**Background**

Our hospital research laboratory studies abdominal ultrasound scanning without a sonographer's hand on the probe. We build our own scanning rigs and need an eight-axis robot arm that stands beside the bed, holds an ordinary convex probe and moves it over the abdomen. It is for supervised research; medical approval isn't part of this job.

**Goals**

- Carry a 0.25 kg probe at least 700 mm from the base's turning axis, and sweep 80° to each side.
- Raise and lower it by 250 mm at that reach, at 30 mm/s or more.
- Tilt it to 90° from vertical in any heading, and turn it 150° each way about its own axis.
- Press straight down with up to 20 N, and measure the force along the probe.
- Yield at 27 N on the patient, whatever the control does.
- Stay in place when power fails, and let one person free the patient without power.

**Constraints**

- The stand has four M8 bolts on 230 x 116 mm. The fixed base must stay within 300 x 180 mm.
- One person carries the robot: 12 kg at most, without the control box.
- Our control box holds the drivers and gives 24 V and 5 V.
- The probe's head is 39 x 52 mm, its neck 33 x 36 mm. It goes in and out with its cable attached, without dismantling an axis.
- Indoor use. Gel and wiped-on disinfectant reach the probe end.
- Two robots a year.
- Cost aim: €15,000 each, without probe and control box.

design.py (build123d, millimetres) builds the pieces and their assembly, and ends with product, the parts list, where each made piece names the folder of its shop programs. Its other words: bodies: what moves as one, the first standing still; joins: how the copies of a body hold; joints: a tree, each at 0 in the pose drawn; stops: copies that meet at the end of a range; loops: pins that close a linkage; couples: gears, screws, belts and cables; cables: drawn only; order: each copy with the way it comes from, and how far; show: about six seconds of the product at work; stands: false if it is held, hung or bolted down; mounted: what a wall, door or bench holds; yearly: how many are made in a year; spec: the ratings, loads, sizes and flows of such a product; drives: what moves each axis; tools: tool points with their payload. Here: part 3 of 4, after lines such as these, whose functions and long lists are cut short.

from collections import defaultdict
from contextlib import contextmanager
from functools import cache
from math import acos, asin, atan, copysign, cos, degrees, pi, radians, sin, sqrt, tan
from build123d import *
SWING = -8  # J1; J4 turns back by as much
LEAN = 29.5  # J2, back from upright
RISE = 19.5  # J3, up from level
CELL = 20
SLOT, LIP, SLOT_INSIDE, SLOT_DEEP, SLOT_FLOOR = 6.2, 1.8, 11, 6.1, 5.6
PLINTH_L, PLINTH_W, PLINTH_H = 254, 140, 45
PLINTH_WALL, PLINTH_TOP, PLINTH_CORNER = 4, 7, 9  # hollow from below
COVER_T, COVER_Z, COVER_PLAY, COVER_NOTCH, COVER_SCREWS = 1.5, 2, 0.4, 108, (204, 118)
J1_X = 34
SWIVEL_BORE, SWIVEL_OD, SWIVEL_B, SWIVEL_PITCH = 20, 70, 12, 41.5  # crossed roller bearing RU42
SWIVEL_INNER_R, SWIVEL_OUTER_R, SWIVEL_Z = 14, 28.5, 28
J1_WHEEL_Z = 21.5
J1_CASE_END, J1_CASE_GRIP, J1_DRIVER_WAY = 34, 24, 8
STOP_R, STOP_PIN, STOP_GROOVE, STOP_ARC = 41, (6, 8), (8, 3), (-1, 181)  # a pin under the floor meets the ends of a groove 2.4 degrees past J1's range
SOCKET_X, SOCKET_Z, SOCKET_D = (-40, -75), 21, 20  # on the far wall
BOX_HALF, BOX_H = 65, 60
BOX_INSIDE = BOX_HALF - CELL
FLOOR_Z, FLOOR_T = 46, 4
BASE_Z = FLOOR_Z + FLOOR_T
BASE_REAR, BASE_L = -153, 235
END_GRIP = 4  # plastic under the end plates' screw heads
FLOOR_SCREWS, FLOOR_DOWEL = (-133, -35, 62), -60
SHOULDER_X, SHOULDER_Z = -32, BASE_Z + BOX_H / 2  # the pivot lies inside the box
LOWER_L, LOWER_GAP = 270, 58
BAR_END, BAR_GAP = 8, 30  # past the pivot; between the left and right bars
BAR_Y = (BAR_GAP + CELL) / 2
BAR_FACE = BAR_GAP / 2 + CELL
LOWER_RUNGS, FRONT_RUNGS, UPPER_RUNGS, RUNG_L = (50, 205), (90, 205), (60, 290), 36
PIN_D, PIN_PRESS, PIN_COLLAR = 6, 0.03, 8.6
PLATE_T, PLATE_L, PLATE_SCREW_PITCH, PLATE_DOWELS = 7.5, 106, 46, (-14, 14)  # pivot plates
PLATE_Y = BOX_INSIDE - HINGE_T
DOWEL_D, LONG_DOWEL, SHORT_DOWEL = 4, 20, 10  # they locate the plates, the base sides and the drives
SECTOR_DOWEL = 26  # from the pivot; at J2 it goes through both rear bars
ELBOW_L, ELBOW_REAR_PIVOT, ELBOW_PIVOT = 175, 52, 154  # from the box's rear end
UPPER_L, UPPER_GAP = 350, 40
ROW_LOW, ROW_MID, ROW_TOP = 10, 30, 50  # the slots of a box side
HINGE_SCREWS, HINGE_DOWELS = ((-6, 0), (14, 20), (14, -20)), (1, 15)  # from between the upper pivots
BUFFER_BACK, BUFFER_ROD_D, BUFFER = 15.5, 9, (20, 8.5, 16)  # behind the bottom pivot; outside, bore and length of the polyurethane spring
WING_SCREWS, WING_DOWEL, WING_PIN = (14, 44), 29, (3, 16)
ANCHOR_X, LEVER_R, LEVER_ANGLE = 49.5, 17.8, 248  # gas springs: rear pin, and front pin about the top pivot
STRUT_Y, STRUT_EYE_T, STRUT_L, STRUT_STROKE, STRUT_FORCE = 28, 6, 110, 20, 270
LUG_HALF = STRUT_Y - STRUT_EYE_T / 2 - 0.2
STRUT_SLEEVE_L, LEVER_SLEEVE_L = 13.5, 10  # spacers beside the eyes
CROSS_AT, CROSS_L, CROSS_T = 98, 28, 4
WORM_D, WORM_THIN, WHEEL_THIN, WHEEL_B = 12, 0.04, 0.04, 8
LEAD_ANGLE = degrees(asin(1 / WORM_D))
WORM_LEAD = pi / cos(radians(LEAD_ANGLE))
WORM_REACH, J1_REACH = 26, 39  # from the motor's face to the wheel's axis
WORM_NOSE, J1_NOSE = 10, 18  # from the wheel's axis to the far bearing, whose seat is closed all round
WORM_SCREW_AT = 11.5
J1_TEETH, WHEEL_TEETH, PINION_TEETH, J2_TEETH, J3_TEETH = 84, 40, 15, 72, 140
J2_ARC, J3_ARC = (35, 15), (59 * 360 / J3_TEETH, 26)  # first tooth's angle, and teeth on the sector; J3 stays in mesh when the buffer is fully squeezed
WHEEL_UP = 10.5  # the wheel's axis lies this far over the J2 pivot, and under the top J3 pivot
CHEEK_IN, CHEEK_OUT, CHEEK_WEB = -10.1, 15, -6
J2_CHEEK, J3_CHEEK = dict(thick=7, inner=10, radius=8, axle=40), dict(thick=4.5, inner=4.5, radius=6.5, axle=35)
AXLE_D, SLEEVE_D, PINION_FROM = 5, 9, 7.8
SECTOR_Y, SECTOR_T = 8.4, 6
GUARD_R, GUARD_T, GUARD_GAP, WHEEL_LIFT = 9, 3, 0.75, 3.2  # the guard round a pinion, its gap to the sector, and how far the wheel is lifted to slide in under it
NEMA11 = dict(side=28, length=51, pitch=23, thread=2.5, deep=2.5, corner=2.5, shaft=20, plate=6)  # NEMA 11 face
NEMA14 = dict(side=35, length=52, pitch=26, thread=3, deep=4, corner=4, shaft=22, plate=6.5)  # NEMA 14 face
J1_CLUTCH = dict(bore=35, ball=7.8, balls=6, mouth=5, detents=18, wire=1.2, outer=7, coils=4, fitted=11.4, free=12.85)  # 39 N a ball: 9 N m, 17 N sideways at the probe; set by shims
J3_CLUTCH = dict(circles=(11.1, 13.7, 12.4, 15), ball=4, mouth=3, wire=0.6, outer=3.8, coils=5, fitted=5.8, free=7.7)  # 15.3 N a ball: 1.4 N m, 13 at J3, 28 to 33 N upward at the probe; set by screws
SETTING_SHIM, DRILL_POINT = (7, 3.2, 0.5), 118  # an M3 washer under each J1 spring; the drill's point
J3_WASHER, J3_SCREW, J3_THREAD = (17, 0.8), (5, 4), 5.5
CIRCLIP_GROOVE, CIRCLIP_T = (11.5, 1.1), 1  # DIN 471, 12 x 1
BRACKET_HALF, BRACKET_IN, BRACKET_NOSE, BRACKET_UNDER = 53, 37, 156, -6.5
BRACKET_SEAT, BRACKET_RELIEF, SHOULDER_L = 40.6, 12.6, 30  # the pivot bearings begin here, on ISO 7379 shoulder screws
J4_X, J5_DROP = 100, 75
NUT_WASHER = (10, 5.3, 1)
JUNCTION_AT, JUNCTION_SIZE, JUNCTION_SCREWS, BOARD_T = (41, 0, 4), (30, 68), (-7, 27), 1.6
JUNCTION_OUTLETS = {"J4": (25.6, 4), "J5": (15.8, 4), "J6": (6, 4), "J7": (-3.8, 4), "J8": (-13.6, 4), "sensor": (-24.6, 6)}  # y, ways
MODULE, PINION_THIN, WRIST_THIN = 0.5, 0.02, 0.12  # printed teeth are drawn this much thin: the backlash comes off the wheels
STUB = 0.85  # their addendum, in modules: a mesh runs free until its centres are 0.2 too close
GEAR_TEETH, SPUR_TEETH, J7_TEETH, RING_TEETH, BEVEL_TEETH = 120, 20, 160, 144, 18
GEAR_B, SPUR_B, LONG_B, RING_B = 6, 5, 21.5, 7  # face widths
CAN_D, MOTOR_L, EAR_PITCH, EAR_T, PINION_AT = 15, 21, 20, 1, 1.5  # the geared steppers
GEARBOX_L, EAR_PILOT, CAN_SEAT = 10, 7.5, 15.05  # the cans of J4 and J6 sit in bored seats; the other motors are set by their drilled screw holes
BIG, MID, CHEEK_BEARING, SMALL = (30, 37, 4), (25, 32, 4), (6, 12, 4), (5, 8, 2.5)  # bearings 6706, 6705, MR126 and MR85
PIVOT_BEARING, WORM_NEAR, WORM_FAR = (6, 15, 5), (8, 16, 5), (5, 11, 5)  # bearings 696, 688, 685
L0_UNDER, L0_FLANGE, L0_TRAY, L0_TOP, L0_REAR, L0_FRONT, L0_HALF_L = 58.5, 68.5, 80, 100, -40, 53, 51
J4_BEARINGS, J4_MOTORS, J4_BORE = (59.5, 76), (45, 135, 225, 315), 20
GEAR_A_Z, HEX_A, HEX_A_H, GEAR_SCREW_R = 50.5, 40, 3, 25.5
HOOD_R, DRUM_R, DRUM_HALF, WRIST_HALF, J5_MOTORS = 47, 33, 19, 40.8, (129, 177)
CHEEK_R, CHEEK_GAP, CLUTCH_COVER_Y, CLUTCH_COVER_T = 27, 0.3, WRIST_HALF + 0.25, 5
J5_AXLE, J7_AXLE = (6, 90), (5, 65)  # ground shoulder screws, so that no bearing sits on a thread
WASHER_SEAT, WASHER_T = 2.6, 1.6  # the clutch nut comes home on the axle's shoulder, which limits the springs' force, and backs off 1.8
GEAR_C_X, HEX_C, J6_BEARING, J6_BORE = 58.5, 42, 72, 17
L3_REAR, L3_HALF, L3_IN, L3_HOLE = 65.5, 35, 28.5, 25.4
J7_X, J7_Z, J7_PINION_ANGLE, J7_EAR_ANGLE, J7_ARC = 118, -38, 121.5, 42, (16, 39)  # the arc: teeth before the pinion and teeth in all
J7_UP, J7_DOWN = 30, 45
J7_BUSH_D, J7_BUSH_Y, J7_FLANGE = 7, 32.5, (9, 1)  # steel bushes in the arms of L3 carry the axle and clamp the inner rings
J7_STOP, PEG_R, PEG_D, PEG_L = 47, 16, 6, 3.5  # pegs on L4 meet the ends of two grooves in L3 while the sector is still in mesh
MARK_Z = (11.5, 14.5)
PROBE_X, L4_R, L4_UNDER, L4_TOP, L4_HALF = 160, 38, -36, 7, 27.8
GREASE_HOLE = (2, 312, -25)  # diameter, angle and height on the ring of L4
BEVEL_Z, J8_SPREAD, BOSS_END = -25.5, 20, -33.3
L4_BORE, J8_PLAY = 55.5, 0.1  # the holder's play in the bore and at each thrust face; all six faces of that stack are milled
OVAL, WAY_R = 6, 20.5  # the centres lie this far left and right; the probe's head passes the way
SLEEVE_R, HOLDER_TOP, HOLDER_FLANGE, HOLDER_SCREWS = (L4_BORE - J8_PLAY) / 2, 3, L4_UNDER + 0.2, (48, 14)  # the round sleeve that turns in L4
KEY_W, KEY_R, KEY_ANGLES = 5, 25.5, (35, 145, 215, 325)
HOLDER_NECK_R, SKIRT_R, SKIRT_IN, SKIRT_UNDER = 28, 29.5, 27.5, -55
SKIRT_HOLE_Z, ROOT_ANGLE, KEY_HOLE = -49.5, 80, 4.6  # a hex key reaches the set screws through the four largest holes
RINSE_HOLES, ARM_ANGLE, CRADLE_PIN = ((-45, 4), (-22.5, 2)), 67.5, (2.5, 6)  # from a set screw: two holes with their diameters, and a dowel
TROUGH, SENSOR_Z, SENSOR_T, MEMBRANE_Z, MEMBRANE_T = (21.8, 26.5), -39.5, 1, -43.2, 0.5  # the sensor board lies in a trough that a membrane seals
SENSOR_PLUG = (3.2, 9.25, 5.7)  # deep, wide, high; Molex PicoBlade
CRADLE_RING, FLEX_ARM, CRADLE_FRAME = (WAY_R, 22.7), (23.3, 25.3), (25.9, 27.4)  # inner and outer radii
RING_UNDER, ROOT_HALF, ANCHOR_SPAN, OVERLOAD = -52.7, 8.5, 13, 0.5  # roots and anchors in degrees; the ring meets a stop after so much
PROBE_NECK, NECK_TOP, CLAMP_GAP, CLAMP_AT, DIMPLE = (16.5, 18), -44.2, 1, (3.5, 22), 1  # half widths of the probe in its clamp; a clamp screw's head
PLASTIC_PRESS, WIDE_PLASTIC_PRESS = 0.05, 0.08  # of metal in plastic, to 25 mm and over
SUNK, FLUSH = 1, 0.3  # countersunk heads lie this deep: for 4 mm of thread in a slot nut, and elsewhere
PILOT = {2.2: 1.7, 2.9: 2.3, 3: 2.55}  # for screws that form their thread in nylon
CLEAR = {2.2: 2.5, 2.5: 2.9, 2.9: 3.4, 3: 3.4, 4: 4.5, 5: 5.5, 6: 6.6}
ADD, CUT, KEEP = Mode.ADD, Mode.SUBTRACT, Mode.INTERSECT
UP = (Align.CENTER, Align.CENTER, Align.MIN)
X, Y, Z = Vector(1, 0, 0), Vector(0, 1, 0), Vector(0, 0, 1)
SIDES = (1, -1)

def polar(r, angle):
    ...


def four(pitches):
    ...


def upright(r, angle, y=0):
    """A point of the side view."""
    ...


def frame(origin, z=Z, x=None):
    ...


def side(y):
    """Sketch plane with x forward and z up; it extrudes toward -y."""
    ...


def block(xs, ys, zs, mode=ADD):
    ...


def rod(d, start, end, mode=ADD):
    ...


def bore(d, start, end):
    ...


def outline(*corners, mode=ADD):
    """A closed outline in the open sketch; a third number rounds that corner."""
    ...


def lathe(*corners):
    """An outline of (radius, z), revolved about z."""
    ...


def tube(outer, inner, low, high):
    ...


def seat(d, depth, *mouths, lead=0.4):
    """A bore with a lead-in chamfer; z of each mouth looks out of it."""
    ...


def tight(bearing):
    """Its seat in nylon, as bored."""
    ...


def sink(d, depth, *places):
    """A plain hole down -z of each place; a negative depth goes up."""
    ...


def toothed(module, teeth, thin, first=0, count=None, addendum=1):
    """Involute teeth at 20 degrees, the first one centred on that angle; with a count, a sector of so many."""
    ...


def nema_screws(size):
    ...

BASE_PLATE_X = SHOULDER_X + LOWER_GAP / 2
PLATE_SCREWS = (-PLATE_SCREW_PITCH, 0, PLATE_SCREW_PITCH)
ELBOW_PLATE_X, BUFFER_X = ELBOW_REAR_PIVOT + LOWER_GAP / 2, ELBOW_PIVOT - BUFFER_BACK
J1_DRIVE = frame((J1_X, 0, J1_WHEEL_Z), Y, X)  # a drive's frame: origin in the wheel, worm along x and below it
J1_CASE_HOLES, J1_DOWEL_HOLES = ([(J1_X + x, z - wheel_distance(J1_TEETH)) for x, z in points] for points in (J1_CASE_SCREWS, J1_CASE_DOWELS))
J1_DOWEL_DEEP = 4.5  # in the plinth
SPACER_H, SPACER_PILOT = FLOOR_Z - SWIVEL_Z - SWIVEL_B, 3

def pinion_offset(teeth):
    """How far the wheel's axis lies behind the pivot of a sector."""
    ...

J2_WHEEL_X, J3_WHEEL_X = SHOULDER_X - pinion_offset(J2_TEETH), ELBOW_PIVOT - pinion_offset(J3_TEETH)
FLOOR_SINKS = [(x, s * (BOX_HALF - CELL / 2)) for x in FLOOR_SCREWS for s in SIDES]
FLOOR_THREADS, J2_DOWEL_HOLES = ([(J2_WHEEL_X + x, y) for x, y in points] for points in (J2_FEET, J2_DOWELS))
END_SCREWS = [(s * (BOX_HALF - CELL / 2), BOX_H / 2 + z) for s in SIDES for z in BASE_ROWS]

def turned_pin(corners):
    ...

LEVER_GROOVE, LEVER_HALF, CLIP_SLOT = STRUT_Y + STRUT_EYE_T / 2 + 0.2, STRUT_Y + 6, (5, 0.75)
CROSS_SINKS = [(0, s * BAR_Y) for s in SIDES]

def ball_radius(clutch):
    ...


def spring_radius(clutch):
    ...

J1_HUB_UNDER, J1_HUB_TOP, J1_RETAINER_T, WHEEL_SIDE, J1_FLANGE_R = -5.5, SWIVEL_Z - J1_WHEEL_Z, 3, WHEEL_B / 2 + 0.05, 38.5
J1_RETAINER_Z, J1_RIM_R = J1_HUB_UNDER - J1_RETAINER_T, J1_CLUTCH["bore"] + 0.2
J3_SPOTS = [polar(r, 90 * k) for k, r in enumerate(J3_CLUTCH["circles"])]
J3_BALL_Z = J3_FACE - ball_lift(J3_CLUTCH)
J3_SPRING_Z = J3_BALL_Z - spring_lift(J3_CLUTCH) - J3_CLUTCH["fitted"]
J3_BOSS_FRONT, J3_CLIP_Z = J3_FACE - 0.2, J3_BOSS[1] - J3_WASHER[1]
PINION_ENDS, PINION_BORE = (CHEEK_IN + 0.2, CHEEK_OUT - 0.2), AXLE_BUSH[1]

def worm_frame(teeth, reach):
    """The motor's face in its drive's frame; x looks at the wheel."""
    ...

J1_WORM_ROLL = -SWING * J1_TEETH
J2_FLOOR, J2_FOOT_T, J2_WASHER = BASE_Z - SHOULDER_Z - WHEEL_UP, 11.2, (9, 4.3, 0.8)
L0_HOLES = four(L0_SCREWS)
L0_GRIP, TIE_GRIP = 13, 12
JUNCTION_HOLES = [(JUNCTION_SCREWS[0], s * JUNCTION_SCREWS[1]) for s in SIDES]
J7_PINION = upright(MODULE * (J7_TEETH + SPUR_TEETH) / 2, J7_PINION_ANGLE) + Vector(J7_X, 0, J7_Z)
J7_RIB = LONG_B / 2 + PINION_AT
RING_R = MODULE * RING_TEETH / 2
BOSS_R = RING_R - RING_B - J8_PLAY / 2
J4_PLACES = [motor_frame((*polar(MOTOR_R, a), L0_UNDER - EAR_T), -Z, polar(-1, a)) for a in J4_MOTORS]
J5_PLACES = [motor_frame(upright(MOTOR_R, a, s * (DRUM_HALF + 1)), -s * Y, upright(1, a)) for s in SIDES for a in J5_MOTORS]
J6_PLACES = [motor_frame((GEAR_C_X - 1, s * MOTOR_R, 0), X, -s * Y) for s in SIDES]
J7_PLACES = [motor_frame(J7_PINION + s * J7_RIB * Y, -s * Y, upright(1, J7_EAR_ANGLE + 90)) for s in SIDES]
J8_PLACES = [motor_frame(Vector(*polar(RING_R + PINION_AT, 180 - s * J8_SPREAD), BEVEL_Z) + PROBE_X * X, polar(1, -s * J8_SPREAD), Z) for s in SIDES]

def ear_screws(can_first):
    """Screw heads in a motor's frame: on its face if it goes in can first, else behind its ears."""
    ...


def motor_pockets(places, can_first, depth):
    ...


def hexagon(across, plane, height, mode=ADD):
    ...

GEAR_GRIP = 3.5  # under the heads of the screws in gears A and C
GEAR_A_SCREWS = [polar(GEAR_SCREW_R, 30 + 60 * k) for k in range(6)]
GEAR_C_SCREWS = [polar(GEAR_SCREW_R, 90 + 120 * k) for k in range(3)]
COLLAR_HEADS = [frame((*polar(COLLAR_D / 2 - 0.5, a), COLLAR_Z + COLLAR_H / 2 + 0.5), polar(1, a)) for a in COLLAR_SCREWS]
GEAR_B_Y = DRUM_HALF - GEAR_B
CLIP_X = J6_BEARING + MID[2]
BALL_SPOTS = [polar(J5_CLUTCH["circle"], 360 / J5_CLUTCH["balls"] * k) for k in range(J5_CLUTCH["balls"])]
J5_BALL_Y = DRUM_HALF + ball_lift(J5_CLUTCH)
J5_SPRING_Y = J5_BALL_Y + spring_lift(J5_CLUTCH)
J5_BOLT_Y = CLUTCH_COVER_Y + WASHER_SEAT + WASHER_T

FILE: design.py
def make_l3_link():
    """The angled fork; a rib under its roof carries the J7 motors."""
    pinion, gear = (J7_PINION.X, J7_PINION.Z), frame((GEAR_C_X, 0, 0), X, Y)
    with BuildPart() as link:
        with BuildSketch(side(L3_HALF)):
            outline((L3_REAR, 33.5), (76, 31), (109, 21, 2), (134.5, -33, 10), (133, -47.5, 7), (111, -47.5, 4), (L3_REAR, -28.5))
        extrude(amount=2 * L3_HALF)
        for s in SIDES:  # facets that lead over to the flange of L2
            for a, b, c in (((L3_REAR, 35, 0), (81, 35, -35), (L3_REAR, 19, -28.5)), ((L3_REAR, 35, 17), (L3_REAR, 19, 33.5), (109, 35, 19))):
                a, b, c = (Vector(x, s * y, z) for x, y, z in (a, b, c))
                normal = (b - a).cross(c - a)
                split(bisect_by=Plane(a, z_dir=normal if normal.Y * s > 0 else -normal), keep=Keep.BOTTOM)
        with BuildSketch(side(L3_IN)):
            outline((CLIP_X, -50), (CLIP_X, 19, 3), (112, 14), (140, 14), (140, -50))
        extrude(amount=2 * L3_IN, mode=CUT)
        with BuildSketch(side(J7_RIB)):
            outline((83.5, -12), (83.5, 21), (106, 17), (105.5, 5), (98, -12))
            with Locations((J7_X, J7_Z)):
                Circle(MODULE * (J7_TEETH + 2) / 2 + 0.7, mode=CUT)
            with Locations(pinion):
                Circle(6.2, mode=CUT)
        extrude(amount=2 * J7_RIB)
        for s in SIDES:  # the stop pegs' grooves, open below
            with BuildSketch(side(s * L3_IN)):
                with Locations((J7_X, J7_Z)):
                    add(ring_part(PEG_R - PEG_D, PEG_R + PEG_D / 2 + 0.6, 180 - J7_STOP - degrees(asin(PEG_D / 2 / PEG_R)), 242))
            extrude(amount=s * (L3_IN - L4_HALF - PEG_L - 0.4), mode=CUT)
        for s, place in zip(SIDES, J7_PLACES):
            seat(L3_HOLE, L3_HALF - J7_RIB, frame(J7_PINION + s * L3_HALF * Y, s * Y))
            sink(PILOT[2.2], EAR_PILOT, *[place * head for head in ear_screws(False)])
        with Locations(Pos(J7_X, 0, J7_Z) * Rot(0, -J7_UP, 0) * Pos(PROBE_X - J7_X, 0, -J7_Z)):  # the ring of L4, on its way right up
            add(l4_drum(0.6, L4_UNDER - 5), mode=CUT)
        block((L3_REAR, L3_REAR + 4), (-L3_HALF - 1, 1 - L3_HALF), MARK_Z)  # the mark by which J6 is homed
        with Locations(gear):
            bore(tight(MID), (0, 0, 0), (0, 0, CLIP_X - GEAR_C_X))
            seat(tight(MID), 1, frame((0, 0, J6_BEARING - GEAR_C_X), -Z))
            sink(PILOT[2.2], -8, *[(x, y, L3_REAR - GEAR_C_X) for x, y in GEAR_C_SCREWS])
        hexagon(HEX_C + 0.2, Plane(gear), J6_BEARING - GEAR_C_X, CUT)
        for s, d in zip(SIDES, (12, J7_FLANGE[0] + 0.5)):  # for a socket on the nut, and for the head
            mouth = frame((J7_X, s * J7_BUSH_Y, J7_Z), s * Y)
            seat(J7_BUSH_D, J7_BUSH_Y - L3_IN, mouth, lead=0.3)
            sink(d, J7_BUSH_Y - L3_HALF, mouth)
    return link.part


def l4_drum(grow=0.0, under=L4_UNDER):
    """About the probe's axis; a flat at the top rear lets it tilt up to the J7 motors."""
    with BuildPart() as drum:
        r, top = L4_R + grow, L4_TOP + grow
        add(lathe((0, under), (r - 0.5, under), (r, under + 0.5), (r, top - 0.8), (r - 0.8, top), (0, top)))
        with BuildSketch(side(r)):
            outline((-r, -4), (5 - r, 0.5), (7.5 - r, top), (-r, top))
        extrude(amount=2 * r, mode=CUT)
    return drum.part


J8_LEAD_Z, J8_LOOP_R, J8_ROOM_R, J8_CROSSING = -10, 6, 33, Vector(J7_X - 20, 0, BEVEL_Z + 8)  # the sensor lead's rolling loop; the lead from motor to motor


def home_tick(r, top):
    """On the ring and on the collar; they meet when J8 is at home"""
    block((-0.5, 0.5), (r - 3.5, r + 3.5), (top - 0.6, top), CUT)

def make_l4_link():
    """The ring that carries the probe holder, with the J7 sector and the J8 motors' pockets."""
    step, bore_r, room, ledge = 360 / J7_TEETH, L4_BORE / 2, J8_LOOP_R + 1.4, HOLDER_TOP - J8_PLAY
    with BuildPart() as link:
        with BuildSketch(side(LONG_B / 2 - 0.75)):
            with Locations((J7_X, J7_Z)):
                add(toothed(MODULE, J7_TEETH, WRIST_THIN, J7_PINION_ANGLE - J7_ARC[0] * step, J7_ARC[1], STUB))
                outline((0, 0), (15, 0), (15, 38), (2, 38))
        extrude(amount=LONG_B - 1.5)
        with BuildSketch(side(L4_HALF)):
            with Locations((J7_X, J7_Z)):
                Circle(6.5)
                outline((-6.5, 0), (-6.5, 21, 3), (20, 21), (20, 2), (0, -4))
        extrude(amount=2 * L4_HALF)
        for s in SIDES:  # tails with the stop pegs
            block((J7_X - PEG_R, J7_X - 4), (s * (L4_HALF - 8), s * L4_HALF), (J7_Z - PEG_D / 2, J7_Z + PEG_D / 2))
            rod(PEG_D, (J7_X - PEG_R, s * (L4_HALF - 8), J7_Z), (J7_X - PEG_R, s * (L4_HALF + PEG_L), J7_Z))
        with Locations((PROBE_X, 0)):
            add(l4_drum())
            add(lathe((0, -50), (RING_R + 0.6, -50), (RING_R + 0.6, BEVEL_Z - 2.7), (BOSS_R, BEVEL_Z - 2.7), (BOSS_R, BOSS_END + 0.3), (BOSS_R - 0.3, BOSS_END), (bore_r, BOSS_END),
                      (bore_r, J8_LEAD_Z - room), (J8_ROOM_R, J8_LEAD_Z - room), (J8_ROOM_R, J8_LEAD_Z + room), (bore_r, J8_LEAD_Z + room), (bore_r, ledge),
                      (SKIRT_R, ledge), (SKIRT_R, L4_TOP), (0, L4_TOP)), mode=CUT)  # gear room, boss, greased lands and the room for the sensor lead's loop
            bore(6, (*polar(J8_ROOM_R - 4, 210), J8_LEAD_Z + 2), Vector(*polar(J8_ROOM_R - 4, 210), J8_LEAD_Z + 2) - 30 * X)
            home_tick(SKIRT_R, L4_TOP)
            sink(GREASE_HOLE[0], L4_R - bore_r + 1, frame((*polar(L4_R, GREASE_HOLE[1]), GREASE_HOLE[2]), polar(1, GREASE_HOLE[1])))
        motor_pockets(J8_PLACES, False, 36)
        for s, place in zip(SIDES, J8_PLACES):  # the outer ear's way is open to the side, up to where its wall is 1.5 thick
            with Locations(place):
                block((s * EAR_PITCH / 2, s * EAR_PITCH), (-2.6, 2.6), (-MOTOR_L, -5), CUT)
        bore(6, J8_CROSSING - L4_HALF * Y, J8_CROSSING + L4_HALF * Y)
        for s in SIDES:
            seat(tight(SMALL), SMALL[2] - 0.2, frame((J7_X, s * L4_HALF, J7_Z), s * Y), lead=0.3)
        bore(6.5, (J7_X, -L4_HALF, J7_Z), (J7_X, L4_HALF, J7_Z))
    return link.part


J7_SPACER = (6, 5.1, 2 * (L4_HALF + 0.2 - SMALL[2]))  # outside, bore, length


def make_j7_spacer():
    """Between the inner rings, so that the nut doesn't load the balls."""
    return tube(*J7_SPACER[:2], 0, J7_SPACER[2])


def j7_bush_outline():
    """(radius, z) from the nose, which touches the inner ring only; z = 0 is under the flange."""
    r, nose = (J7_BUSH_D + PLASTIC_PRESS) / 2, J7_SPACER[2] / 2 + SMALL[2] - J7_BUSH_Y
    return [(r - 0.5, nose), (r, nose + 0.5), (r, 0), (J7_FLANGE[0] / 2, 0), (J7_FLANGE[0] / 2, J7_FLANGE[1])]


@cache
def make_j7_bush():
    with BuildPart() as bush:
        add(turned_pin(j7_bush_outline()))
        Hole(J7_AXLE[0] / 2)
    return bush.part


# ================================================================ probe holder and force sensor, about the probe's axis
# A probe with its cable and clamp goes head first down the way, until the clamp is flush with the skirt; four set screws then hold it.
SENSOR_R, CRADLE_TOP, HOLDER_GRIP = sum(TROUGH) / 2, MEMBRANE_Z - MEMBRANE_T, 2
ROOT_ANGLES = [ROOT_ANGLE + 90 * k for k in range(4)]


def oval(r, inner=0):
    with BuildSketch() as shape:
        SlotCenterToCenter(2 * OVAL, 2 * r, rotation=90)
        if inner:
            SlotCenterToCenter(2 * OVAL, 2 * inner, rotation=90, mode=CUT)
    return shape.sketch


def oval_band(radii, low, high, mode=ADD):
    extrude(Pos(0, 0, low) * oval(radii[1], radii[0]), amount=high - low, mode=mode)


def on_oval(r, angle):
    x, y = polar(r, angle)
    return x, y + copysign(OVAL, y)


def skirt_holes(r, turn=0):
    """Four mouths that look outward, so many degrees from the set screws."""
    return [frame((*on_oval(r, a + turn), SKIRT_HOLE_Z), polar(1, a + turn)) for a in ROOT_ANGLES]


def pierce_skirt(r, wall):
    """The holes that skirt and cradle have in line."""
    for turn, d in ((0, KEY_HOLE), *RINSE_HOLES):
        sink(d, wall + 0.2, *skirt_holes(r, turn))
    sink(CRADLE_PIN[0] - PLASTIC_PRESS, r - FLEX_ARM[0] + 0.2, *skirt_holes(r, -ARM_ANGLE))


def make_probe_holder():
    lead, inside, half = J8_LEAD_Z - J8_LOOP_R, SENSOR_PLUG[0] / 2 + 0.3 - SENSOR_R, SENSOR_PLUG[1] / 2 + 0.4
    with BuildPart() as holder:
        oval_band((0, SKIRT_R), SKIRT_UNDER, HOLDER_FLANGE - 3)
        chamfer(holder.edges().group_by(Axis.Z)[-1], SKIRT_R - HOLDER_NECK_R)
        chamfer(holder.edges().group_by(Axis.Z)[0], 0.6)
        oval_band((0, HOLDER_NECK_R), HOLDER_FLANGE - 3, HOLDER_FLANGE)
        add(lathe((0, HOLDER_FLANGE), (SLEEVE_R, HOLDER_FLANGE), (SLEEVE_R, HOLDER_TOP - 0.3), (SLEEVE_R - 0.3, HOLDER_TOP), (0, HOLDER_TOP)))
        oval_band((0, WAY_R), MEMBRANE_Z, HOLDER_TOP, CUT)
        oval_band((0, SKIRT_IN), SKIRT_UNDER, MEMBRANE_Z, CUT)
        chamfer(holder.faces().sort_by(Axis.Z)[0].inner_wires()[0].edges(), 0.4)
        oval_band(TROUGH, MEMBRANE_Z, SENSOR_Z, CUT)
        with Locations(*[Rot(0, 0, a) for a in KEY_ANGLES]):  # the sensor lead lies in one of them while the sleeve goes in
            block((KEY_R, SLEEVE_R), (-KEY_W / 2, KEY_W / 2), (HOLDER_FLANGE, HOLDER_TOP), CUT)
        block((-2 * SENSOR_R - inside, inside), (-half, half), (SENSOR_Z, lead + 2), CUT)  # the plug's pocket, potted round the lead
        block((-SLEEVE_R, inside), (-SLEEVE_R, half), (lead - 2, lead + 2), CUT)  # the lead leaves it here
        sink(PILOT[2.2], 8, *[(x, y, HOLDER_TOP) for x, y in four(HOLDER_SCREWS)])
        pierce_skirt(SKIRT_R, SKIRT_R - SKIRT_IN)
    return holder.part


def make_holder_collar():
    high = L4_TOP - HOLDER_TOP
    with BuildPart() as collar:
        Cylinder(SKIRT_R - 0.3, high, align=UP)
        oval_band((0, WAY_R), 0, high, CUT)
        chamfer(collar.faces().sort_by(Axis.Z)[-1].inner_wires()[0].edges(), 0.4)
        heads = [(x, y, HOLDER_GRIP) for x, y in four(HOLDER_SCREWS)]
        sink(CLEAR[2.2], HOLDER_GRIP, *heads)
        sink(4.6, -high, *heads)
        home_tick(SKIRT_R, high)
    return collar.part


def ring_part(inner, outer, start, end):
    with BuildSketch() as part:
        Circle(outer)
        Circle(inner, mode=CUT)
        outline((0, 0), polar(2 * outer, start), polar(2 * outer, (start + end) / 2), polar(2 * outer, end), mode=KEEP)
    return part.sketch


def make_probe_cradle():
    """A ring hangs in a frame on four curved arms. A pip on each arm's root lifts the membrane toward a sensor; the sum of the four
    is the force along the probe, however its cable or a side force tilts it. 27 N lifts the pips by 0.19. The holder stops the ring above
    and four lips below, at 20 N with 17 sideways: the slots' ends then have 18 MPa, and 13 in an ordinary sweep."""
    top, first, last = CRADLE_TOP - OVERLOAD, -ARM_ANGLE - ANCHOR_SPAN / 2, ROOT_HALF
    quarters = [Pos(0, OVAL if a < 180 else -OVAL) * Rot(0, 0, a) for a in ROOT_ANGLES]
    with BuildSketch() as web:
        for inner, outer in (CRADLE_RING, CRADLE_FRAME):
            add(oval(outer, inner))
        with Locations(*quarters):
            add(ring_part(*FLEX_ARM, first, last))
            add(ring_part(WAY_R + 1, FLEX_ARM[0] + 1, -last, last))  # root
            add(ring_part(FLEX_ARM[1] - 1, CRADLE_FRAME[0] + 1, first, first + ANCHOR_SPAN))  # anchor
            with Locations(polar((CRADLE_RING[1] + FLEX_ARM[0]) / 2, -last - 1.2), polar((FLEX_ARM[1] + CRADLE_FRAME[0]) / 2, first + ANCHOR_SPAN + 1)):  # the slots end round
                Circle(0.6, mode=CUT)
    with BuildPart() as cradle:
        extrude(Pos(0, 0, RING_UNDER) * web.sketch, amount=top - RING_UNDER)
        oval_band(CRADLE_FRAME, SKIRT_UNDER, RING_UNDER)
        oval_band(CRADLE_FRAME, top, CRADLE_TOP)
        for quarter in quarters:
            extrude(quarter * Pos(0, 0, SKIRT_UNDER) * ring_part(CRADLE_RING[1], CRADLE_FRAME[0] + 1, -last - 5, last), amount=RING_UNDER - OVERLOAD - SKIRT_UNDER)  # lip
            rod(2, spot(quarter, SENSOR_R, 0, top), spot(quarter, SENSOR_R, 0, CRADLE_TOP))
        pierce_skirt(CRADLE_FRAME[1], CRADLE_FRAME[1] - CRADLE_FRAME[0])
        sink(4, FLEX_ARM[1] - WAY_R + 0.2, *skirt_holes(FLEX_ARM[1]))
    return cradle.part


CLAMP_R, CLAMP_HEAD = WAY_R - 0.2, frame((CLAMP_AT[0], -CLAMP_AT[1], SKIRT_HOLE_Z), X)


@cache
def make_probe_clamp():
    """One of two halves that are screwed round the probe's neck, and stay on it."""
    with BuildPart() as clamp:
        oval_band((0, CLAMP_R), SKIRT_UNDER, NECK_TOP)
        chamfer(clamp.edges().group_by(Axis.Z)[0], 0.5)
        with BuildSketch(Plane.XY.offset(SKIRT_UNDER)):
            Ellipse(*PROBE_NECK)
        extrude(amount=NECK_TOP - SKIRT_UNDER, mode=CUT)
        split(bisect_by=Plane.YZ.offset(CLAMP_GAP / 2))
        sink(CLEAR[2.2], CLAMP_AT[0], CLAMP_HEAD)
        sink(4.6, -CLAMP_R, CLAMP_HEAD)
        sink(PILOT[2.2], 7, frame((0, CLAMP_AT[1], SKIRT_HOLE_Z), -X))
        sink(3.1, DIMPLE, *skirt_holes(CLAMP_R))
    return clamp.part


def make_membrane():
    """White, so that the sensors see it; it keeps gel and disinfectant from them."""
    with BuildPart() as membrane:
        oval_band((WAY_R, CRADLE_FRAME[1]), 0, MEMBRANE_T)
    return membrane.part


SENSOR_BOARD_R = (TROUGH[0] + 0.2, TROUGH[1] - 0.2)


def make_sensor_board():
    """Parts side up; it is fitted upside down."""
    with BuildPart() as board:
        oval_band(SENSOR_BOARD_R, 0, SENSOR_T)
    return board.part


# ================================================================ frames of the links
def tilt(angle):
    """Raises x by that angle in the side view."""
    return Rot(0, -angle, 0)


def spot(place, *point):
    return (place * Pos(*point)).position


def toward(place, way):
    return spot(place, *way) - place.position


ARM = Pos(J1_X, 0, 0) * Rot(0, 0, SWING)
REAR_LINK, FRONT_LINK = (ARM * Pos(SHOULDER_X + x, 0, SHOULDER_Z) * tilt(90 + LEAN) for x in (0, LOWER_GAP))
ELBOW = ARM * Pos(Vector(SHOULDER_X - ELBOW_REAR_PIVOT, 0, SHOULDER_Z - ROW_LOW) + upright(LOWER_L, 90 + LEAN))
BOTTOM_LINK, TOP_LINK = (ELBOW * Pos(ELBOW_PIVOT, 0, z) * tilt(RISE) for z in (ROW_LOW, ROW_TOP))
BRACKET = BOTTOM_LINK * Pos(UPPER_L, 0, 0) * tilt(-RISE)
L0 = BRACKET * Pos(J4_X, 0, -J5_DROP)
WRIST = L0 * Rot(0, 0, -SWING)
HOLDER = WRIST * Pos(PROBE_X, 0, 0)
J2_DRIVE, J3_DRIVE = ARM * Pos(J2_WHEEL_X, 0, SHOULDER_Z + WHEEL_UP), ELBOW * Pos(J3_WHEEL_X, 0, ROW_TOP - WHEEL_UP)
J2_MESH, J3_MESH = 180 - degrees(atan(WHEEL_UP / pinion_offset(J2_TEETH))), 180 + degrees(atan(WHEEL_UP / pinion_offset(J3_TEETH)))  # from pivot to pinion
STRUT_WAY = Vector(ELBOW_PIVOT - ANCHOR_X, 0, 0) + upright(LEVER_R, LEVER_ANGLE + RISE)
SENSOR_BOARD = HOLDER * Pos(0, 0, SENSOR_Z) * Rot(180, 0, 0)
JUNCTION = BRACKET * Pos(JUNCTION_AT)

# ================================================================ copies, joins and steps, in the order of assembly
PLACES, BODIES, AT = defaultdict(list), defaultdict(list), {}
JOINS, JOINTS, COUPLES, LOOPS, MOTORS, STEPS = [], [], [], [], defaultdict(list), [[]]


def numbers(vector):
    return [round(v, 5) + 0.0 for v in vector]


def fit(piece, body, *places):
    """Places copies on a body, and returns their names."""
    copies = [f"{piece}-{len(PLACES[piece]) + k + 1}" for k in range(len(places))]
    PLACES[piece] += places
    BODIES[body] += copies
    AT.update(zip(copies, places))
    return copies


def step(copies, way, travel, **more):
    STEPS[-1].append({"put": list(copies), "from": numbers(way), "travel": travel, **more})


def put(piece, body, *places, way=Z, travel=40, **joined):
    """Fits copies that each come from that way of their own frame; press=copy joins them to it."""
    copies, ways = fit(piece, body, *places), defaultdict(list)
    for copy in copies:
        ways[tuple(numbers(toward(AT[copy], way)))].append(copy)
        JOINS.extend([copy, other, how] for how, other in joined.items())
    for direction, some in ways.items():
        step(some, direction, travel)
    return copies[0] if len(copies) == 1 else copies


@contextmanager
def aside(group, way=None, travel=100, **more):
    """What is put meanwhile is built on the bench, and then comes as one."""
    STEPS.append([])
    yield
    steps = STEPS.pop()
    STEPS[-1] += [{"group": group, "steps": steps}, {"put": ["@" + group], **({"from": numbers(way), "travel": travel} if way else {}), **more}]


def bearing(number, place, shaft_body, housing_body, way=Z):
    """Returns the inner and the outer ring."""
    rings = fit(f"Bearing {number} inner", shaft_body, place) + fit(f"Bearing {number} outer", housing_body, place)
    step(rings, toward(place, way), 60)
    return rings


def press(*pairs):
    JOINS.extend([a, b, "press"] for a, b in pairs)


def hinge(name, on, moves, place, axis, **more):
    JOINTS.append({"name": name, "type": "hinge", "on": on, "moves": moves, "at": numbers(place.position), "axis": numbers(toward(place, axis)), **more})


def loop(first, second, place):
    LOOPS.append({"between": [first, second], "at": numbers(place.position), "axis": numbers(toward(place, Y))})


def couple(follows, drive, ratio, *between):
    COUPLES.append({"follows": follows, "drive": drive, "ratio": ratio, "between": list(between)})


def both(place, x, y, z):
    """Left and right, with z looking outward."""
    return [place * frame((x, s * y, z), s * Y, X) for s in SIDES]


def ring(place, radius, count, z, way=Z, first=0):
    return [place * frame((*polar(radius, first + 360 / count * k), z), way) for k in range(count)]


def worm_unit(joint, body, case, drive, teeth, reach, beyond, motor, piece, motor_turn, roll=0):
    """Bearings, worm and stepper in their case; returns the worm."""
    face, name, turning = drive * worm_frame(teeth, reach), {28: "NEMA 11", 35: "NEMA 14"}[motor["side"]], joint + " worm"
    rolled = face * Rot(0, 0, roll)
    far = bearing(685, rolled * Pos(0, 0, reach + beyond), turning, body, -Z)
    screw = put(piece, turning, rolled, way=-Z, travel=60, press=far[0])
    near = bearing(688, rolled * Pos(0, 0, 2), turning, body, -Z)
    press((near[0], screw), (near[1], case), (far[1], case))
    MOTORS[joint] = fit(f"Stepper {name}", body, face * Rot(0, 0, motor_turn)) + fit(f"Stepper {name} shaft", turning, rolled)
    step(MOTORS[joint], toward(face, -Z), 40)
    put({2.5: "Screw M2.5x8", 3: "Screw M3x10"}[motor["thread"]], body, *[face * Pos(x, y, motor["plate"]) for x, y in nema_screws(motor)], travel=60)
    put("Set screw M3x4", turning, rolled * frame((-WORM_D / 2, 0, WORM_SCREW_AT), -X), travel=30)
    hinge(turning, body, turning, face, Z)
    return screw


def dowels(size, body, places, *pressed_in, travel=40):
    """Each is driven in along -z of its place, until its outer end lies there."""
    for place in places:
        pin = put("Dowel {}x{}".format(*size), body, place * Pos(0, 0, -size[1]), travel=travel)
        press(*[(pin, copy) for copy in pressed_in])


def drive_pinion(body, drive, mesh, tooth, teeth):
    """With its bushes, turned so that it meshes with a sector that has a tooth at that angle."""
    place = drive * frame((0, 0, 0), Y, upright(1, mesh + 180 + (180 + (mesh - tooth) * teeth) / PINION_TEETH))
    pinion = put("Drive pinion", body, place)
    put("Axle bush", body, *[drive * frame((0, end, 0), s * Y) for end, s in zip(PINION_ENDS, SIDES)], way=-Z, travel=10, press=pinion)
    return pinion


def under_guard(drive):
    """A wheel's way out: up off its worm, and forward."""
    return [[0, 0, WHEEL_LIFT], numbers(toward(drive, 45 * X))]


def axle(body, drive, case, size):
    put(f"Dowel {AXLE_D}x{size['axle']}", body, drive * frame((0, CHEEK_OUT + size["thick"] - size["axle"], 0), Y), press=case)


def build_plinth():
    centre = Pos(J1_X, 0, 0)
    plinth = put("Plinth", "base", Pos(0, 0, 0))
    step(fit("Swivel outer ring", "base", centre * Pos(0, 0, SWIVEL_Z)) + fit("Swivel inner ring", "turret", ARM * Pos(0, 0, SWIVEL_Z)), -Z, 50)
    put("Screw M3x12", "base", *ring(centre, SWIVEL_OUTER_R, 6, SWIVEL_Z + 3.3, -Z), travel=60)
    with aside("J1 drive", -Z, 50):
        case = put("J1 case", "base", J1_DRIVE)
        screw = worm_unit("J1", "base", case, J1_DRIVE, J1_TEETH, J1_REACH, J1_NOSE, NEMA14, "Long worm", 90, J1_WORM_ROLL)
        dowels((DOWEL_D, SHORT_DOWEL), "base", [Pos(x, y, PLINTH_H - PLINTH_TOP + J1_DOWEL_DEEP) for x, y in J1_DOWEL_HOLES], case)
    put("Screw M3x30", "base", *[frame((x, y, PLINTH_H - PLINTH_TOP - J1_CASE_GRIP), -Z) for x, y in J1_CASE_HOLES], travel=60)
    place = ARM * frame((0, 0, J1_WHEEL_Z), Z, -Y)
    with aside("J1 clutch", -Z, 40, lead=round(J1_TEETH * WORM_LEAD / tan(radians(LEAD_ANGLE)), 1), at=numbers(place.position)):
        hub = put("J1 hub", "turret", place)
        put("Cable bush", "turret", place * frame((0, 0, J1_HUB_UNDER), -Z), press=hub)
        seat_r = spring_radius(J1_CLUTCH)
        for piece, r in (("Washer M3", seat_r - SETTING_SHIM[2]), ("J1 clutch spring", seat_r), ("Ball 7.8", ball_radius(J1_CLUTCH))):  # at free length a ball's middle is still in its bore, and grease holds it
            put(piece, "turret", *[place * Rot(0, 0, 360 / J1_CLUTCH["balls"] * k) * frame((r, 0, 0), X) for k in range(J1_CLUTCH["balls"])], travel=25)
        wheel = put("J1 wheel", "turret", place, way=-Z, travel=20)  # one with its hub only until the clutch slips
        put("J1 retainer", "turret", place, way=-Z, travel=20)
    put("Countersunk screw M3x20", "turret", *ring(ARM, SWIVEL_INNER_R, 6, J1_WHEEL_Z + J1_RETAINER_Z + FLUSH, -Z))
    for x, piece in zip(SOCKET_X, ("Wrist socket", "Arm socket")):
        put(piece, "base", frame((x, PLINTH_W / 2, SOCKET_Z), Y, X), travel=25)
        put("Socket nut", "base", frame((x, PLINTH_W / 2 - PLINTH_WALL, SOCKET_Z), -Y, X), travel=15)
    put("Bottom cover", "base", Pos(0, 0, COVER_Z), way=-Z, travel=10)
    put("Button screw M3x8", "base", *[frame((x, y, COVER_Z), -Z) for x, y in four(COVER_SCREWS)])
    spacer = put("Swivel spacer", "turret", ARM * Pos(0, 0, SWIVEL_Z + SWIVEL_B))
    put("Cable bush", "turret", ARM * Pos(0, 0, FLOOR_Z + SPACER_PILOT), press=spacer)
    hinge("J1", "base", "turret", ARM, Z, range=[-90 - SWING, 90 - SWING])
    couple("J1 worm", "J1", -J1_TEETH, screw, wheel)


SLOT_FLOOR_Y = BOX_HALF - SLOT_DEEP
J2_WHEEL_FRAME, J3_WHEEL_FRAME = (drive * frame((0, 0, 0), Y, -Z) for drive in (J2_DRIVE, J3_DRIVE))


def box_end(piece, x, way):
    put(piece, "turret", ARM * Pos(x, 0, BASE_Z), way=way * X)
    put("Button screw M5x16", "turret", *[ARM * frame((x + way * END_GRIP, y, BASE_Z + z), way * X) for y, z in END_SCREWS], travel=60)


def build_base_box():
    with aside("base box", Z):
        floor = put("Floor plate", "turret", ARM * Pos(0, 0, FLOOR_Z))
        dowels(STOP_PIN, "turret", [ARM * Pos(0, STOP_R, PLINTH_H - STOP_GROOVE[1] + 0.5 + STOP_PIN[1])], floor)
        for s in SIDES:
            with aside(f"base side {s}", Z):
                put("Base side", "turret", ARM * Pos(BASE_REAR, s * (BOX_HALF - CELL / 2), SHOULDER_Z))
                for x in FLOOR_SCREWS:
                    put("Slot nut", "turret", ARM * frame((x, s * (BOX_HALF - CELL / 2), BASE_Z + LIP), -Z, X), way=X, travel=BASE_L)
        dowels((DOWEL_D, LONG_DOWEL), "turret", [ARM * frame((FLOOR_DOWEL, s * (BOX_HALF - CELL / 2), FLOOR_Z), -Z) for s in SIDES], floor)
        put("Countersunk screw M4x8", "turret", *[ARM * frame((x, y, FLOOR_Z + SUNK), -Z) for x, y in FLOOR_SINKS])
        with aside("J2 drive", Z):
            case = put("J2 case", "turret", J2_DRIVE)
            screw = worm_unit("J2", "turret", case, J2_DRIVE, WHEEL_TEETH, WORM_REACH, WORM_NOSE, NEMA14, "Worm", 180)
            with aside("J2 wheel", path=under_guard(J2_DRIVE)):
                pinion = drive_pinion("J2 wheel", J2_DRIVE, J2_MESH, 90 + LEAN, J2_TEETH)
                wheel = put("J2 wheel", "J2 wheel", J2_WHEEL_FRAME, way=-Z, press=pinion)
            axle("turret", J2_DRIVE, case, J2_CHEEK)
        dowels((DOWEL_D, SHORT_DOWEL), "turret", [ARM * frame((x, y, FLOOR_Z), -Z) for x, y in J2_DOWEL_HOLES], floor, case)
        for piece, z in (("Washer M4", J2_FOOT_T), ("Screw M4x16", J2_FOOT_T + J2_WASHER[2])):
            put(piece, "turret", *[ARM * Pos(x, y, BASE_Z + z) for x, y in FLOOR_THREADS], travel=80)
        box_end("Rear wedge", BASE_REAR, -1)
    put("Screw M3x16", "turret", *ring(ARM, SWIVEL_INNER_R, 6, BASE_Z), travel=90)
    hinge("J2 wheel", "turret", "J2 wheel", J2_DRIVE, Y)
    couple("J2 wheel", "J2", -J2_TEETH / PINION_TEETH, pinion, "J2 sector-1")
    couple("J2 worm", "J2 wheel", WHEEL_TEETH, screw, wheel)


def bar_pair(piece, body, link, rungs, rows=(0,)):
    """Two bars on the rungs that are there; returns them."""
    bars = [put(piece, body, link * Pos(0, s * BAR_Y, 0), way=s * Y) for s in SIDES]
    put("Tapping screw 2.9x19", body, *[place for x in rungs for z in rows for place in both(link, x, BAR_FACE - SLOT_DEEP, z)])
    return bars


def tied_rungs(body, link, stations):
    """Their ties go on last, when the cables lie in them."""
    places = [link * Pos(x, 0, 0) for x in stations]
    JOINS.extend([tie, rung, "tie"] for tie, rung in zip(fit("Cable tie", body, *places), put("Rung", body, *places)))


def pins(piece, body, link, x, bars):
    return [put(piece, body, place, press=bar) for place, bar in zip(both(link, x, BAR_FACE, 0), bars)]


def bearing_plates(piece, body, box, x, z, seats):
    """A plate on each side, pushed onto the pins; seats: (x, z, the pins' body, the left and right pin). Returns the plates."""
    plates = []
    for k, place in enumerate(both(box, x, PLATE_Y, z)):
        with aside(f"{piece} {len(PLACES[piece]) + 1}".lower(), toward(place, Z), 20):
            plates.append(put(piece, body, place))
            for dx, dz, link, pair in seats:
                inner, outer = bearing(696, both(box, x + dx, PLATE_Y, z + dz)[k], link, body, -Z)
                press((inner, pair[k]), (outer, plates[k]))
    return plates


def dowel_plates(plates, body, box, xs, z):
    for k, plate in enumerate(plates):
        dowels((DOWEL_D, LONG_DOWEL), body, [both(box, x, SLOT_FLOOR_Y, z)[k] for x in xs], plate)


def fasten_pivot_plates(plates, body, box, x, z, way):
    for place in both(box, x, PLATE_Y + PLATE_T, z):
        step(fit("Plate shim", body, place), way, 60)
    dowel_plates(plates, body, box, [x + dx for dx in PLATE_DOWELS], z)
    put("Screw M3x20", body, *[place for dx in PLATE_SCREWS for place in both(box, x + dx, SLOT_FLOOR_Y, z)])


def build_lower_arm():
    """Returns the plates that the elbow box goes on."""
    off, plates = toward(ARM, upright(-8.5, J2_MESH)), {}
    with aside("lower arm", path=[numbers(off), [0, 0, 120]]):
        carrier = put("Sector carrier", "rear link", REAR_LINK)
        sector = put("J2 sector", "rear link", REAR_LINK * side(SECTOR_Y + SECTOR_T).location, way=-Z)
        put("Wide rung", "rear link", REAR_LINK * Pos(LOWER_RUNGS[1], 0, 0))
        rear = bar_pair("Rear bar", "rear link", REAR_LINK, LOWER_RUNGS, (-CELL / 2, CELL / 2))
        rear_low, rear_high = pins("Sector pin", "rear link", REAR_LINK, 0, rear), pins("Pivot pin", "rear link", REAR_LINK, LOWER_L, rear)
        dowel = put("Dowel 6x60", "rear link", REAR_LINK * frame((SECTOR_DOWEL, BAR_FACE, 0), -Y), way=-Z, travel=70, press=sector)
        press((dowel, carrier), (rear_low[0], sector))
        with aside("front link", toward(FRONT_LINK, -Z), 40):
            tied_rungs("front link", FRONT_LINK, FRONT_RUNGS)
            front = bar_pair("Front bar", "front link", FRONT_LINK, FRONT_RUNGS)
            front_low, front_high = (pins("Pivot pin", "front link", FRONT_LINK, x, front) for x in (0, LOWER_L))
        for body, box, x, z, behind, ahead in (("turret", ARM, BASE_PLATE_X, SHOULDER_Z, rear_low, front_low), ("elbow", ELBOW, ELBOW_PLATE_X, ROW_LOW, rear_high, front_high)):
            plates[body] = bearing_plates("Pivot plate", body, box, x, z, [(-LOWER_GAP / 2, 0, "rear link", behind), (LOWER_GAP / 2, 0, "front link", ahead)])
    fasten_pivot_plates(plates["turret"], "turret", ARM, BASE_PLATE_X, SHOULDER_Z, Z)
    box_end("Front plate", BASE_REAR + BASE_L, 1)  # its buttresses would be in the arm's way
    hinge("J2", "turret", "rear link", REAR_LINK, Y, range=[-5, 55])
    hinge("front link", "turret", "front link", FRONT_LINK, Y)
    hinge("elbow level", "rear link", "elbow", REAR_LINK * Pos(LOWER_L, 0, 0), Y)
    loop("front link", "elbow", FRONT_LINK * Pos(LOWER_L, 0, 0))
    return plates["elbow"]


def strut_eyes(s):
    return [ELBOW * frame(Vector(ANCHOR_X, s * STRUT_Y, ROW_TOP) + shift, s * Y, STRUT_WAY) for shift in (0 * X, STRUT_WAY)]

def build_upper_links():
    """Returns the sector and the hinge plates."""
    carrier = put("Lever carrier", "top link", TOP_LINK)
    sector = put("J3 sector", "top link", TOP_LINK * side(SECTOR_Y + SECTOR_T).location, way=-Z)
    dowels((PIN_D, LONG_DOWEL), "top link", [TOP_LINK * frame((SECTOR_DOWEL, SECTOR_Y + SECTOR_T, 0), Y)], sector, carrier)
    put("Rung", "top link", TOP_LINK * Pos(UPPER_RUNGS[1], 0, 0))
    top = bar_pair("Upper bar", "top link", TOP_LINK, UPPER_RUNGS)
    top_pins = pins("Sector pin", "top link", TOP_LINK, 0, top)
    press((top_pins[0], sector))
    put("Slot nut", "top link", *[TOP_LINK * Pos(CROSS_AT + x, y, CELL / 2 - LIP) for x, y in CROSS_SINKS], way=X, travel=UPPER_L)
    put("Cross plate", "top link", TOP_LINK * Pos(CROSS_AT, 0, CELL / 2))
    put("Countersunk screw M4x8", "top link", *[TOP_LINK * Pos(CROSS_AT + x, y, CELL / 2 + CROSS_T - SUNK) for x, y in CROSS_SINKS])
    put("Tapping screw 2.9x13", "top link", TOP_LINK * Pos(CROSS_AT, 0, CELL / 2 + CROSS_T))
    put("Lever pin", "top link", TOP_LINK * frame(upright(LEVER_R, LEVER_ANGLE), Y), travel=80, press=carrier)
    put("Sleeve 8x10", "top link", TOP_LINK * frame(upright(LEVER_R, LEVER_ANGLE, LUG_HALF - LEVER_SLEEVE_L), Y))
    for s, name in zip(SIDES, ("far", "near")):
        rear, front = strut_eyes(s)
        tube_body, rod_body = name + " gas spring", name + " gas spring rod"
        step(fit("Gas spring", tube_body, rear) + fit("Gas spring rod", rod_body, front), toward(rear, Z), 40)  # at its free length it takes the anchor rod with the bars raised 35.5 degrees
        put("E-clip", "top link", front * Pos(0, 0, LEVER_GROOVE - STRUT_Y) * Rot(0, 0, 90 * s), way=-X, travel=12)
        hinge(tube_body, "elbow", tube_body, rear, Z)
        JOINTS.append({"name": rod_body, "type": "slide", "on": tube_body, "moves": rod_body, "at": numbers(front.position), "axis": numbers(toward(rear, X))})
        LOOPS.append({"between": [rod_body, "top link"], "at": numbers(front.position), "axis": numbers(toward(ELBOW, Y))})
    with aside("bottom link", toward(BOTTOM_LINK, -Z), 40):
        tied_rungs("bottom link", BOTTOM_LINK, UPPER_RUNGS)
        bottom_pins = pins("Pivot pin", "bottom link", BOTTOM_LINK, 0, bar_pair("Upper bar", "bottom link", BOTTOM_LINK, UPPER_RUNGS))
    return sector, bearing_plates("Hinge plate", "elbow", ELBOW, ELBOW_PIVOT, ROW_MID, [(0, UPPER_GAP / 2, "top link", top_pins), (0, -UPPER_GAP / 2, "bottom link", bottom_pins)])


def build_upper_arm(pivot_plates):
    with aside("upper arm", Z):
        case = put("J3 case", "elbow", J3_DRIVE)
        screw = worm_unit("J3", "elbow", case, J3_DRIVE, WHEEL_TEETH, WORM_REACH, WORM_NOSE, NEMA11, "Worm", 180)
        with aside("J3 clutch", path=under_guard(J3_DRIVE)):
            pinion = drive_pinion("J3 wheel", J3_DRIVE, J3_MESH, J3_ARC[0] + RISE, J3_TEETH)
            put("J3 hub", "J3 wheel", J3_WHEEL_FRAME, way=-Z, press=pinion)
            wheel = put("J3 wheel", "J3 wheel", J3_WHEEL_FRAME, way=-Z)  # one with its hub only until the clutch slips
            put("J3 retainer", "J3 wheel", J3_WHEEL_FRAME * Pos(0, 0, J3_CLIP_Z), way=-Z)
            put("Circlip", "J3 wheel", J3_WHEEL_FRAME * Pos(0, 0, J3_CLIP_Z - CIRCLIP_T) * Rot(0, 0, 45), way=-Z, travel=10)
            for piece, z in (("Ball 4", J3_BALL_Z), ("J3 clutch spring", J3_SPRING_Z + J3_CLUTCH["fitted"]), ("Set screw M5x4", J3_SPRING_Z - J3_SCREW[1])):
                put(piece, "J3 wheel", *[J3_WHEEL_FRAME * frame((x, y, z), -Z) for x, y in J3_SPOTS], travel=20)
        axle("elbow", J3_DRIVE, case, J3_CHEEK)
        with aside("upper links", toward(ELBOW, upright(-1, J3_MESH)), 160):
            sector, hinge_plates = build_upper_links()
        put("Anchor rod", "elbow", ELBOW * frame((ANCHOR_X, 0, ROW_TOP), Y), travel=110)
        for s in SIDES:
            put("Sleeve 8x13.5", "elbow", strut_eyes(s)[0] * Pos(0, 0, BOX_INSIDE - STRUT_Y - STRUT_SLEEVE_L))
            put("Elbow side", "elbow", ELBOW * Pos(0, s * (BOX_HALF - CELL / 2), ROW_MID), way=s * Y)
        with aside("buffer", -Z, 40):  # once the drive has drawn the bars down
            buffer_rod = put("Buffer rod", "elbow", ELBOW * frame((BUFFER_X, 0, ROW_LOW), Y))
            put("Buffer", "elbow", ELBOW * frame((BUFFER_X, SECTOR_Y + SECTOR_T - BUFFER[2], ROW_LOW), Y), travel=50, press=buffer_rod)
        dowel_plates(hinge_plates, "elbow", ELBOW, [ELBOW_PIVOT + x for x in HINGE_DOWELS], ROW_MID)
        dowels(WING_PIN, "elbow", both(ELBOW, WING_DOWEL, SLOT_FLOOR_Y, ROW_MID), case)
        for piece, holes in (("Tapping screw 2.9x19", [(x, ROW_MID) for x in WING_SCREWS]), ("Screw M3x16", [(ANCHOR_X, ROW_TOP)]), ("Screw M3x30", [(BUFFER_X, ROW_LOW)]),
                             ("Screw M3x20", [(ELBOW_PIVOT + x, ROW_MID + z) for x, z in HINGE_SCREWS])):
            put(piece, "elbow", *[place for x, z in holes for place in both(ELBOW, x, SLOT_FLOOR_Y, z)])
    fasten_pivot_plates(pivot_plates, "elbow", ELBOW, ELBOW_PLATE_X, ROW_LOW, -Z)
    hinge("J3", "elbow", "top link", TOP_LINK, -Y, range=[-40, 10])
    hinge("bottom link", "elbow", "bottom link", BOTTOM_LINK, -Y)
    hinge("J3 wheel", "elbow", "J3 wheel", J3_DRIVE, Y)
    couple("J3 wheel", "J3", J3_TEETH / PINION_TEETH, pinion, sector)
    couple("J3 worm", "J3 wheel", WHEEL_TEETH, screw, wheel)


TRUNK_PLUG, LEAD_PLUGS = (28, 9.5, 7.5), {4: (6.75, 7, 3.5), 6: (9.25, 7, 3.5)}  # wide, deep, high; JST PHD and Molex PicoBlade


def build_bracket():
    with aside("bracket", toward(BRACKET, X), 60):
        bracket = put("Wrist bracket", "bracket", BRACKET)
        put("Tie", "bracket", BRACKET * frame((0, 0, UPPER_GAP / 2), Y, X), way=-X)
        put("Screw M3x20", "bracket", *both(BRACKET, 0, BRACKET_IN + TIE_GRIP, UPPER_GAP / 2))
    for body, link in (("bottom link", BOTTOM_LINK), ("top link", TOP_LINK)):
        for k in range(2):
            at = lambda y: both(link, UPPER_L, y, 0)[k]
            put("Washer M6", body, at(BAR_FACE))
            put("Sleeve 8.6x4", body, at(BAR_FACE + WASHER_T))
            press((bearing(696, at(BRACKET_SEAT), body, "bracket")[1], bracket))
            put("Shoulder screw", body, at(BRACKET_SEAT + PIVOT_BEARING[2]), travel=60)  # its ground shoulder fills the bearing and the bar's reamed core
            put("Washer M5", body, at(BAR_GAP / 2) * Rot(180, 0, 0), travel=9.3)
            put("Lock nut M5", body, at(BAR_GAP / 2 - NUT_WASHER[2]) * Rot(180, 0, 0), travel=8.3)
    with aside("junction board", Z, 40):
        board = put("Junction board", "bracket", JUNCTION)
        put("Trunk plug", "bracket", JUNCTION * Pos(-JUNCTION_SIZE[0] / 2, 0, BOARD_T) * Rot(0, 0, 180), solder=board)
        for y, ways in JUNCTION_OUTLETS.values():
            put(f"Lead plug {ways}", "bracket", JUNCTION * Pos(JUNCTION_SIZE[0] / 2, y, BOARD_T), solder=board)
    put("Tapping screw 2.9x9.5", "bracket", *[JUNCTION * Pos(x, y, BOARD_T) for x, y in JUNCTION_HOLES], travel=60)
    hinge("bracket level", "top link", "bracket", TOP_LINK * Pos(UPPER_L, 0, 0), Y)
    loop("bottom link", "bracket", BRACKET)


SMALL_SCREW, LONG_SCREW = "Tapping screw 2.2x6.5", "Tapping screw 2.2x9.5"
GEARBOX = {"J4": "150", "J5": "232", "J6": "232", "J7": "232", "J8": "150"}


def gear_motor(joint, body, place, turning, roll=0):
    motor = fit(f"Gear motor {GEARBOX[joint]}", body, place) + fit(f"Gear motor {GEARBOX[joint]} shaft", turning, place * Rot(0, 0, roll))
    MOTORS[joint] = MOTORS[joint] or motor
    return motor


def pinion_motors(joint, body, places, can_first, pinion, gear, ratio, roll=0):
    """Each motor gets its pinion on the bench, and is then screwed into its pocket."""
    for k, place in enumerate(places):
        turning = f"{joint} pinion {k + 1}"
        with aside(f"{joint} motor {k + 1}", toward(place, Z if can_first else -Z), 45):
            motor = gear_motor(joint, body, place, turning, roll)
            step(motor, Z, 20)
            with aside(turning, toward(place, Z), 10):
                hub = put("Pinion hub", turning, place * Rot(0, 0, roll))
                copy = put(pinion, turning, place * Rot(0, 0, roll), travel=10, press=hub)
            JOINS.append([hub, motor[1], "glue"])
        put(SMALL_SCREW, body, *[place * head for head in ear_screws(can_first)])
        hinge(turning, body, turning, place, Z)
        couple(turning, joint, ratio(place), copy, gear(place))


def spur_ratio(axis, teeth):
    """For a motor whose shaft looks along the joint's axis or against it."""
    return lambda place: -round(toward(place, Z).dot(toward(WRIST, axis))) * teeth / SPUR_TEETH


def build_swivel_and_tilt():
    housing = put("L0 housing", "bracket", L0)
    put("Insert M4", "bracket", *[L0 * Pos(x, y, L0_FLANGE) for x, y in L0_HOLES], press=housing)  # melted in
    press(*[(bearing(6706, WRIST * Pos(0, 0, z), "L1", "bracket", way)[1], housing) for z, way in zip(J4_BEARINGS, (-Z, Z))])
    pinion_motors("J4", "bracket", [L0 * place for place in J4_PLACES], True, "Spur pinion", lambda place: "Gear A-1", spur_ratio(Z, GEAR_TEETH), -SWING * GEAR_TEETH / SPUR_TEETH)
    with aside("L1", -Z, 50):
        link = put("L1 link", "L1", WRIST)
        put("Gear A", "L1", WRIST * Pos(0, 0, GEAR_A_Z), travel=50)
        put(LONG_SCREW, "L1", *[WRIST * Pos(x, y, GEAR_A_Z + GEAR_GRIP) for x, y in GEAR_A_SCREWS], travel=50)
        for gear_place, bearing_place in zip(both(WRIST, 0, GEAR_B_Y, 0), both(WRIST, 0, GEAR_B_Y - 0.5 - BIG[2], 0)):
            press((bearing(6706, bearing_place, "L2", "L1")[1], link))
            put("Gear B", "L2", gear_place)  # its detents drive L2 through the sprung balls, and only until they slip
        pinion_motors("J5", "L1", [WRIST * place for place in J5_PLACES], False, "Spur pinion", lambda place: "Gear B-1" if toward(place, Z).Y < 0 else "Gear B-2", spur_ratio(Y, GEAR_TEETH))
    put("Shaft collar", "L1", WRIST)
    put(SMALL_SCREW, "L1", *[WRIST * head for head in COLLAR_HEADS], travel=15)
    hinge("J4", "bracket", "L1", WRIST, Z, range=[-180 + SWING, 180 + SWING])


def build_clutch_fork():
    with aside("L2", X, 80):
        link = put("L2 link", "L2", WRIST)
        for place in both(WRIST, 0, WRIST_HALF - CHEEK_BEARING[2], 0):
            press((bearing("MR126", place, "L1", "L2")[1], link))
        pinion_motors("J6", "L2", [WRIST * place for place in J6_PLACES], True, "Spur pinion", lambda place: "Gear C-1", spur_ratio(X, GEAR_TEETH))
    for k in range(2):
        for piece, y in (("Ball 7.8", J5_BALL_Y), ("J5 clutch spring", J5_SPRING_Y)):
            put(piece, "L2", *[both(WRIST, x, y, z)[k] for x, z in BALL_SPOTS])
        put("Clutch cover", "L2", both(WRIST, 0, CLUTCH_COVER_Y, 0)[k], travel=20)
        put("Nylon washer", "L1", both(WRIST, 0, J5_BOLT_Y - WASHER_T, 0)[k], travel=20)
    nut, head = both(WRIST, 0, J5_BOLT_Y, 0)
    put("Shoulder screw 6x90", "L1", head, travel=110)
    put("Washer M5", "L1", nut, travel=20)
    put("Lock nut M5", "L1", nut * Pos(0, 0, NUT_WASHER[2]), travel=20)
    hinge("J5", "L1", "L2", WRIST, Y, range=[-5, 70])
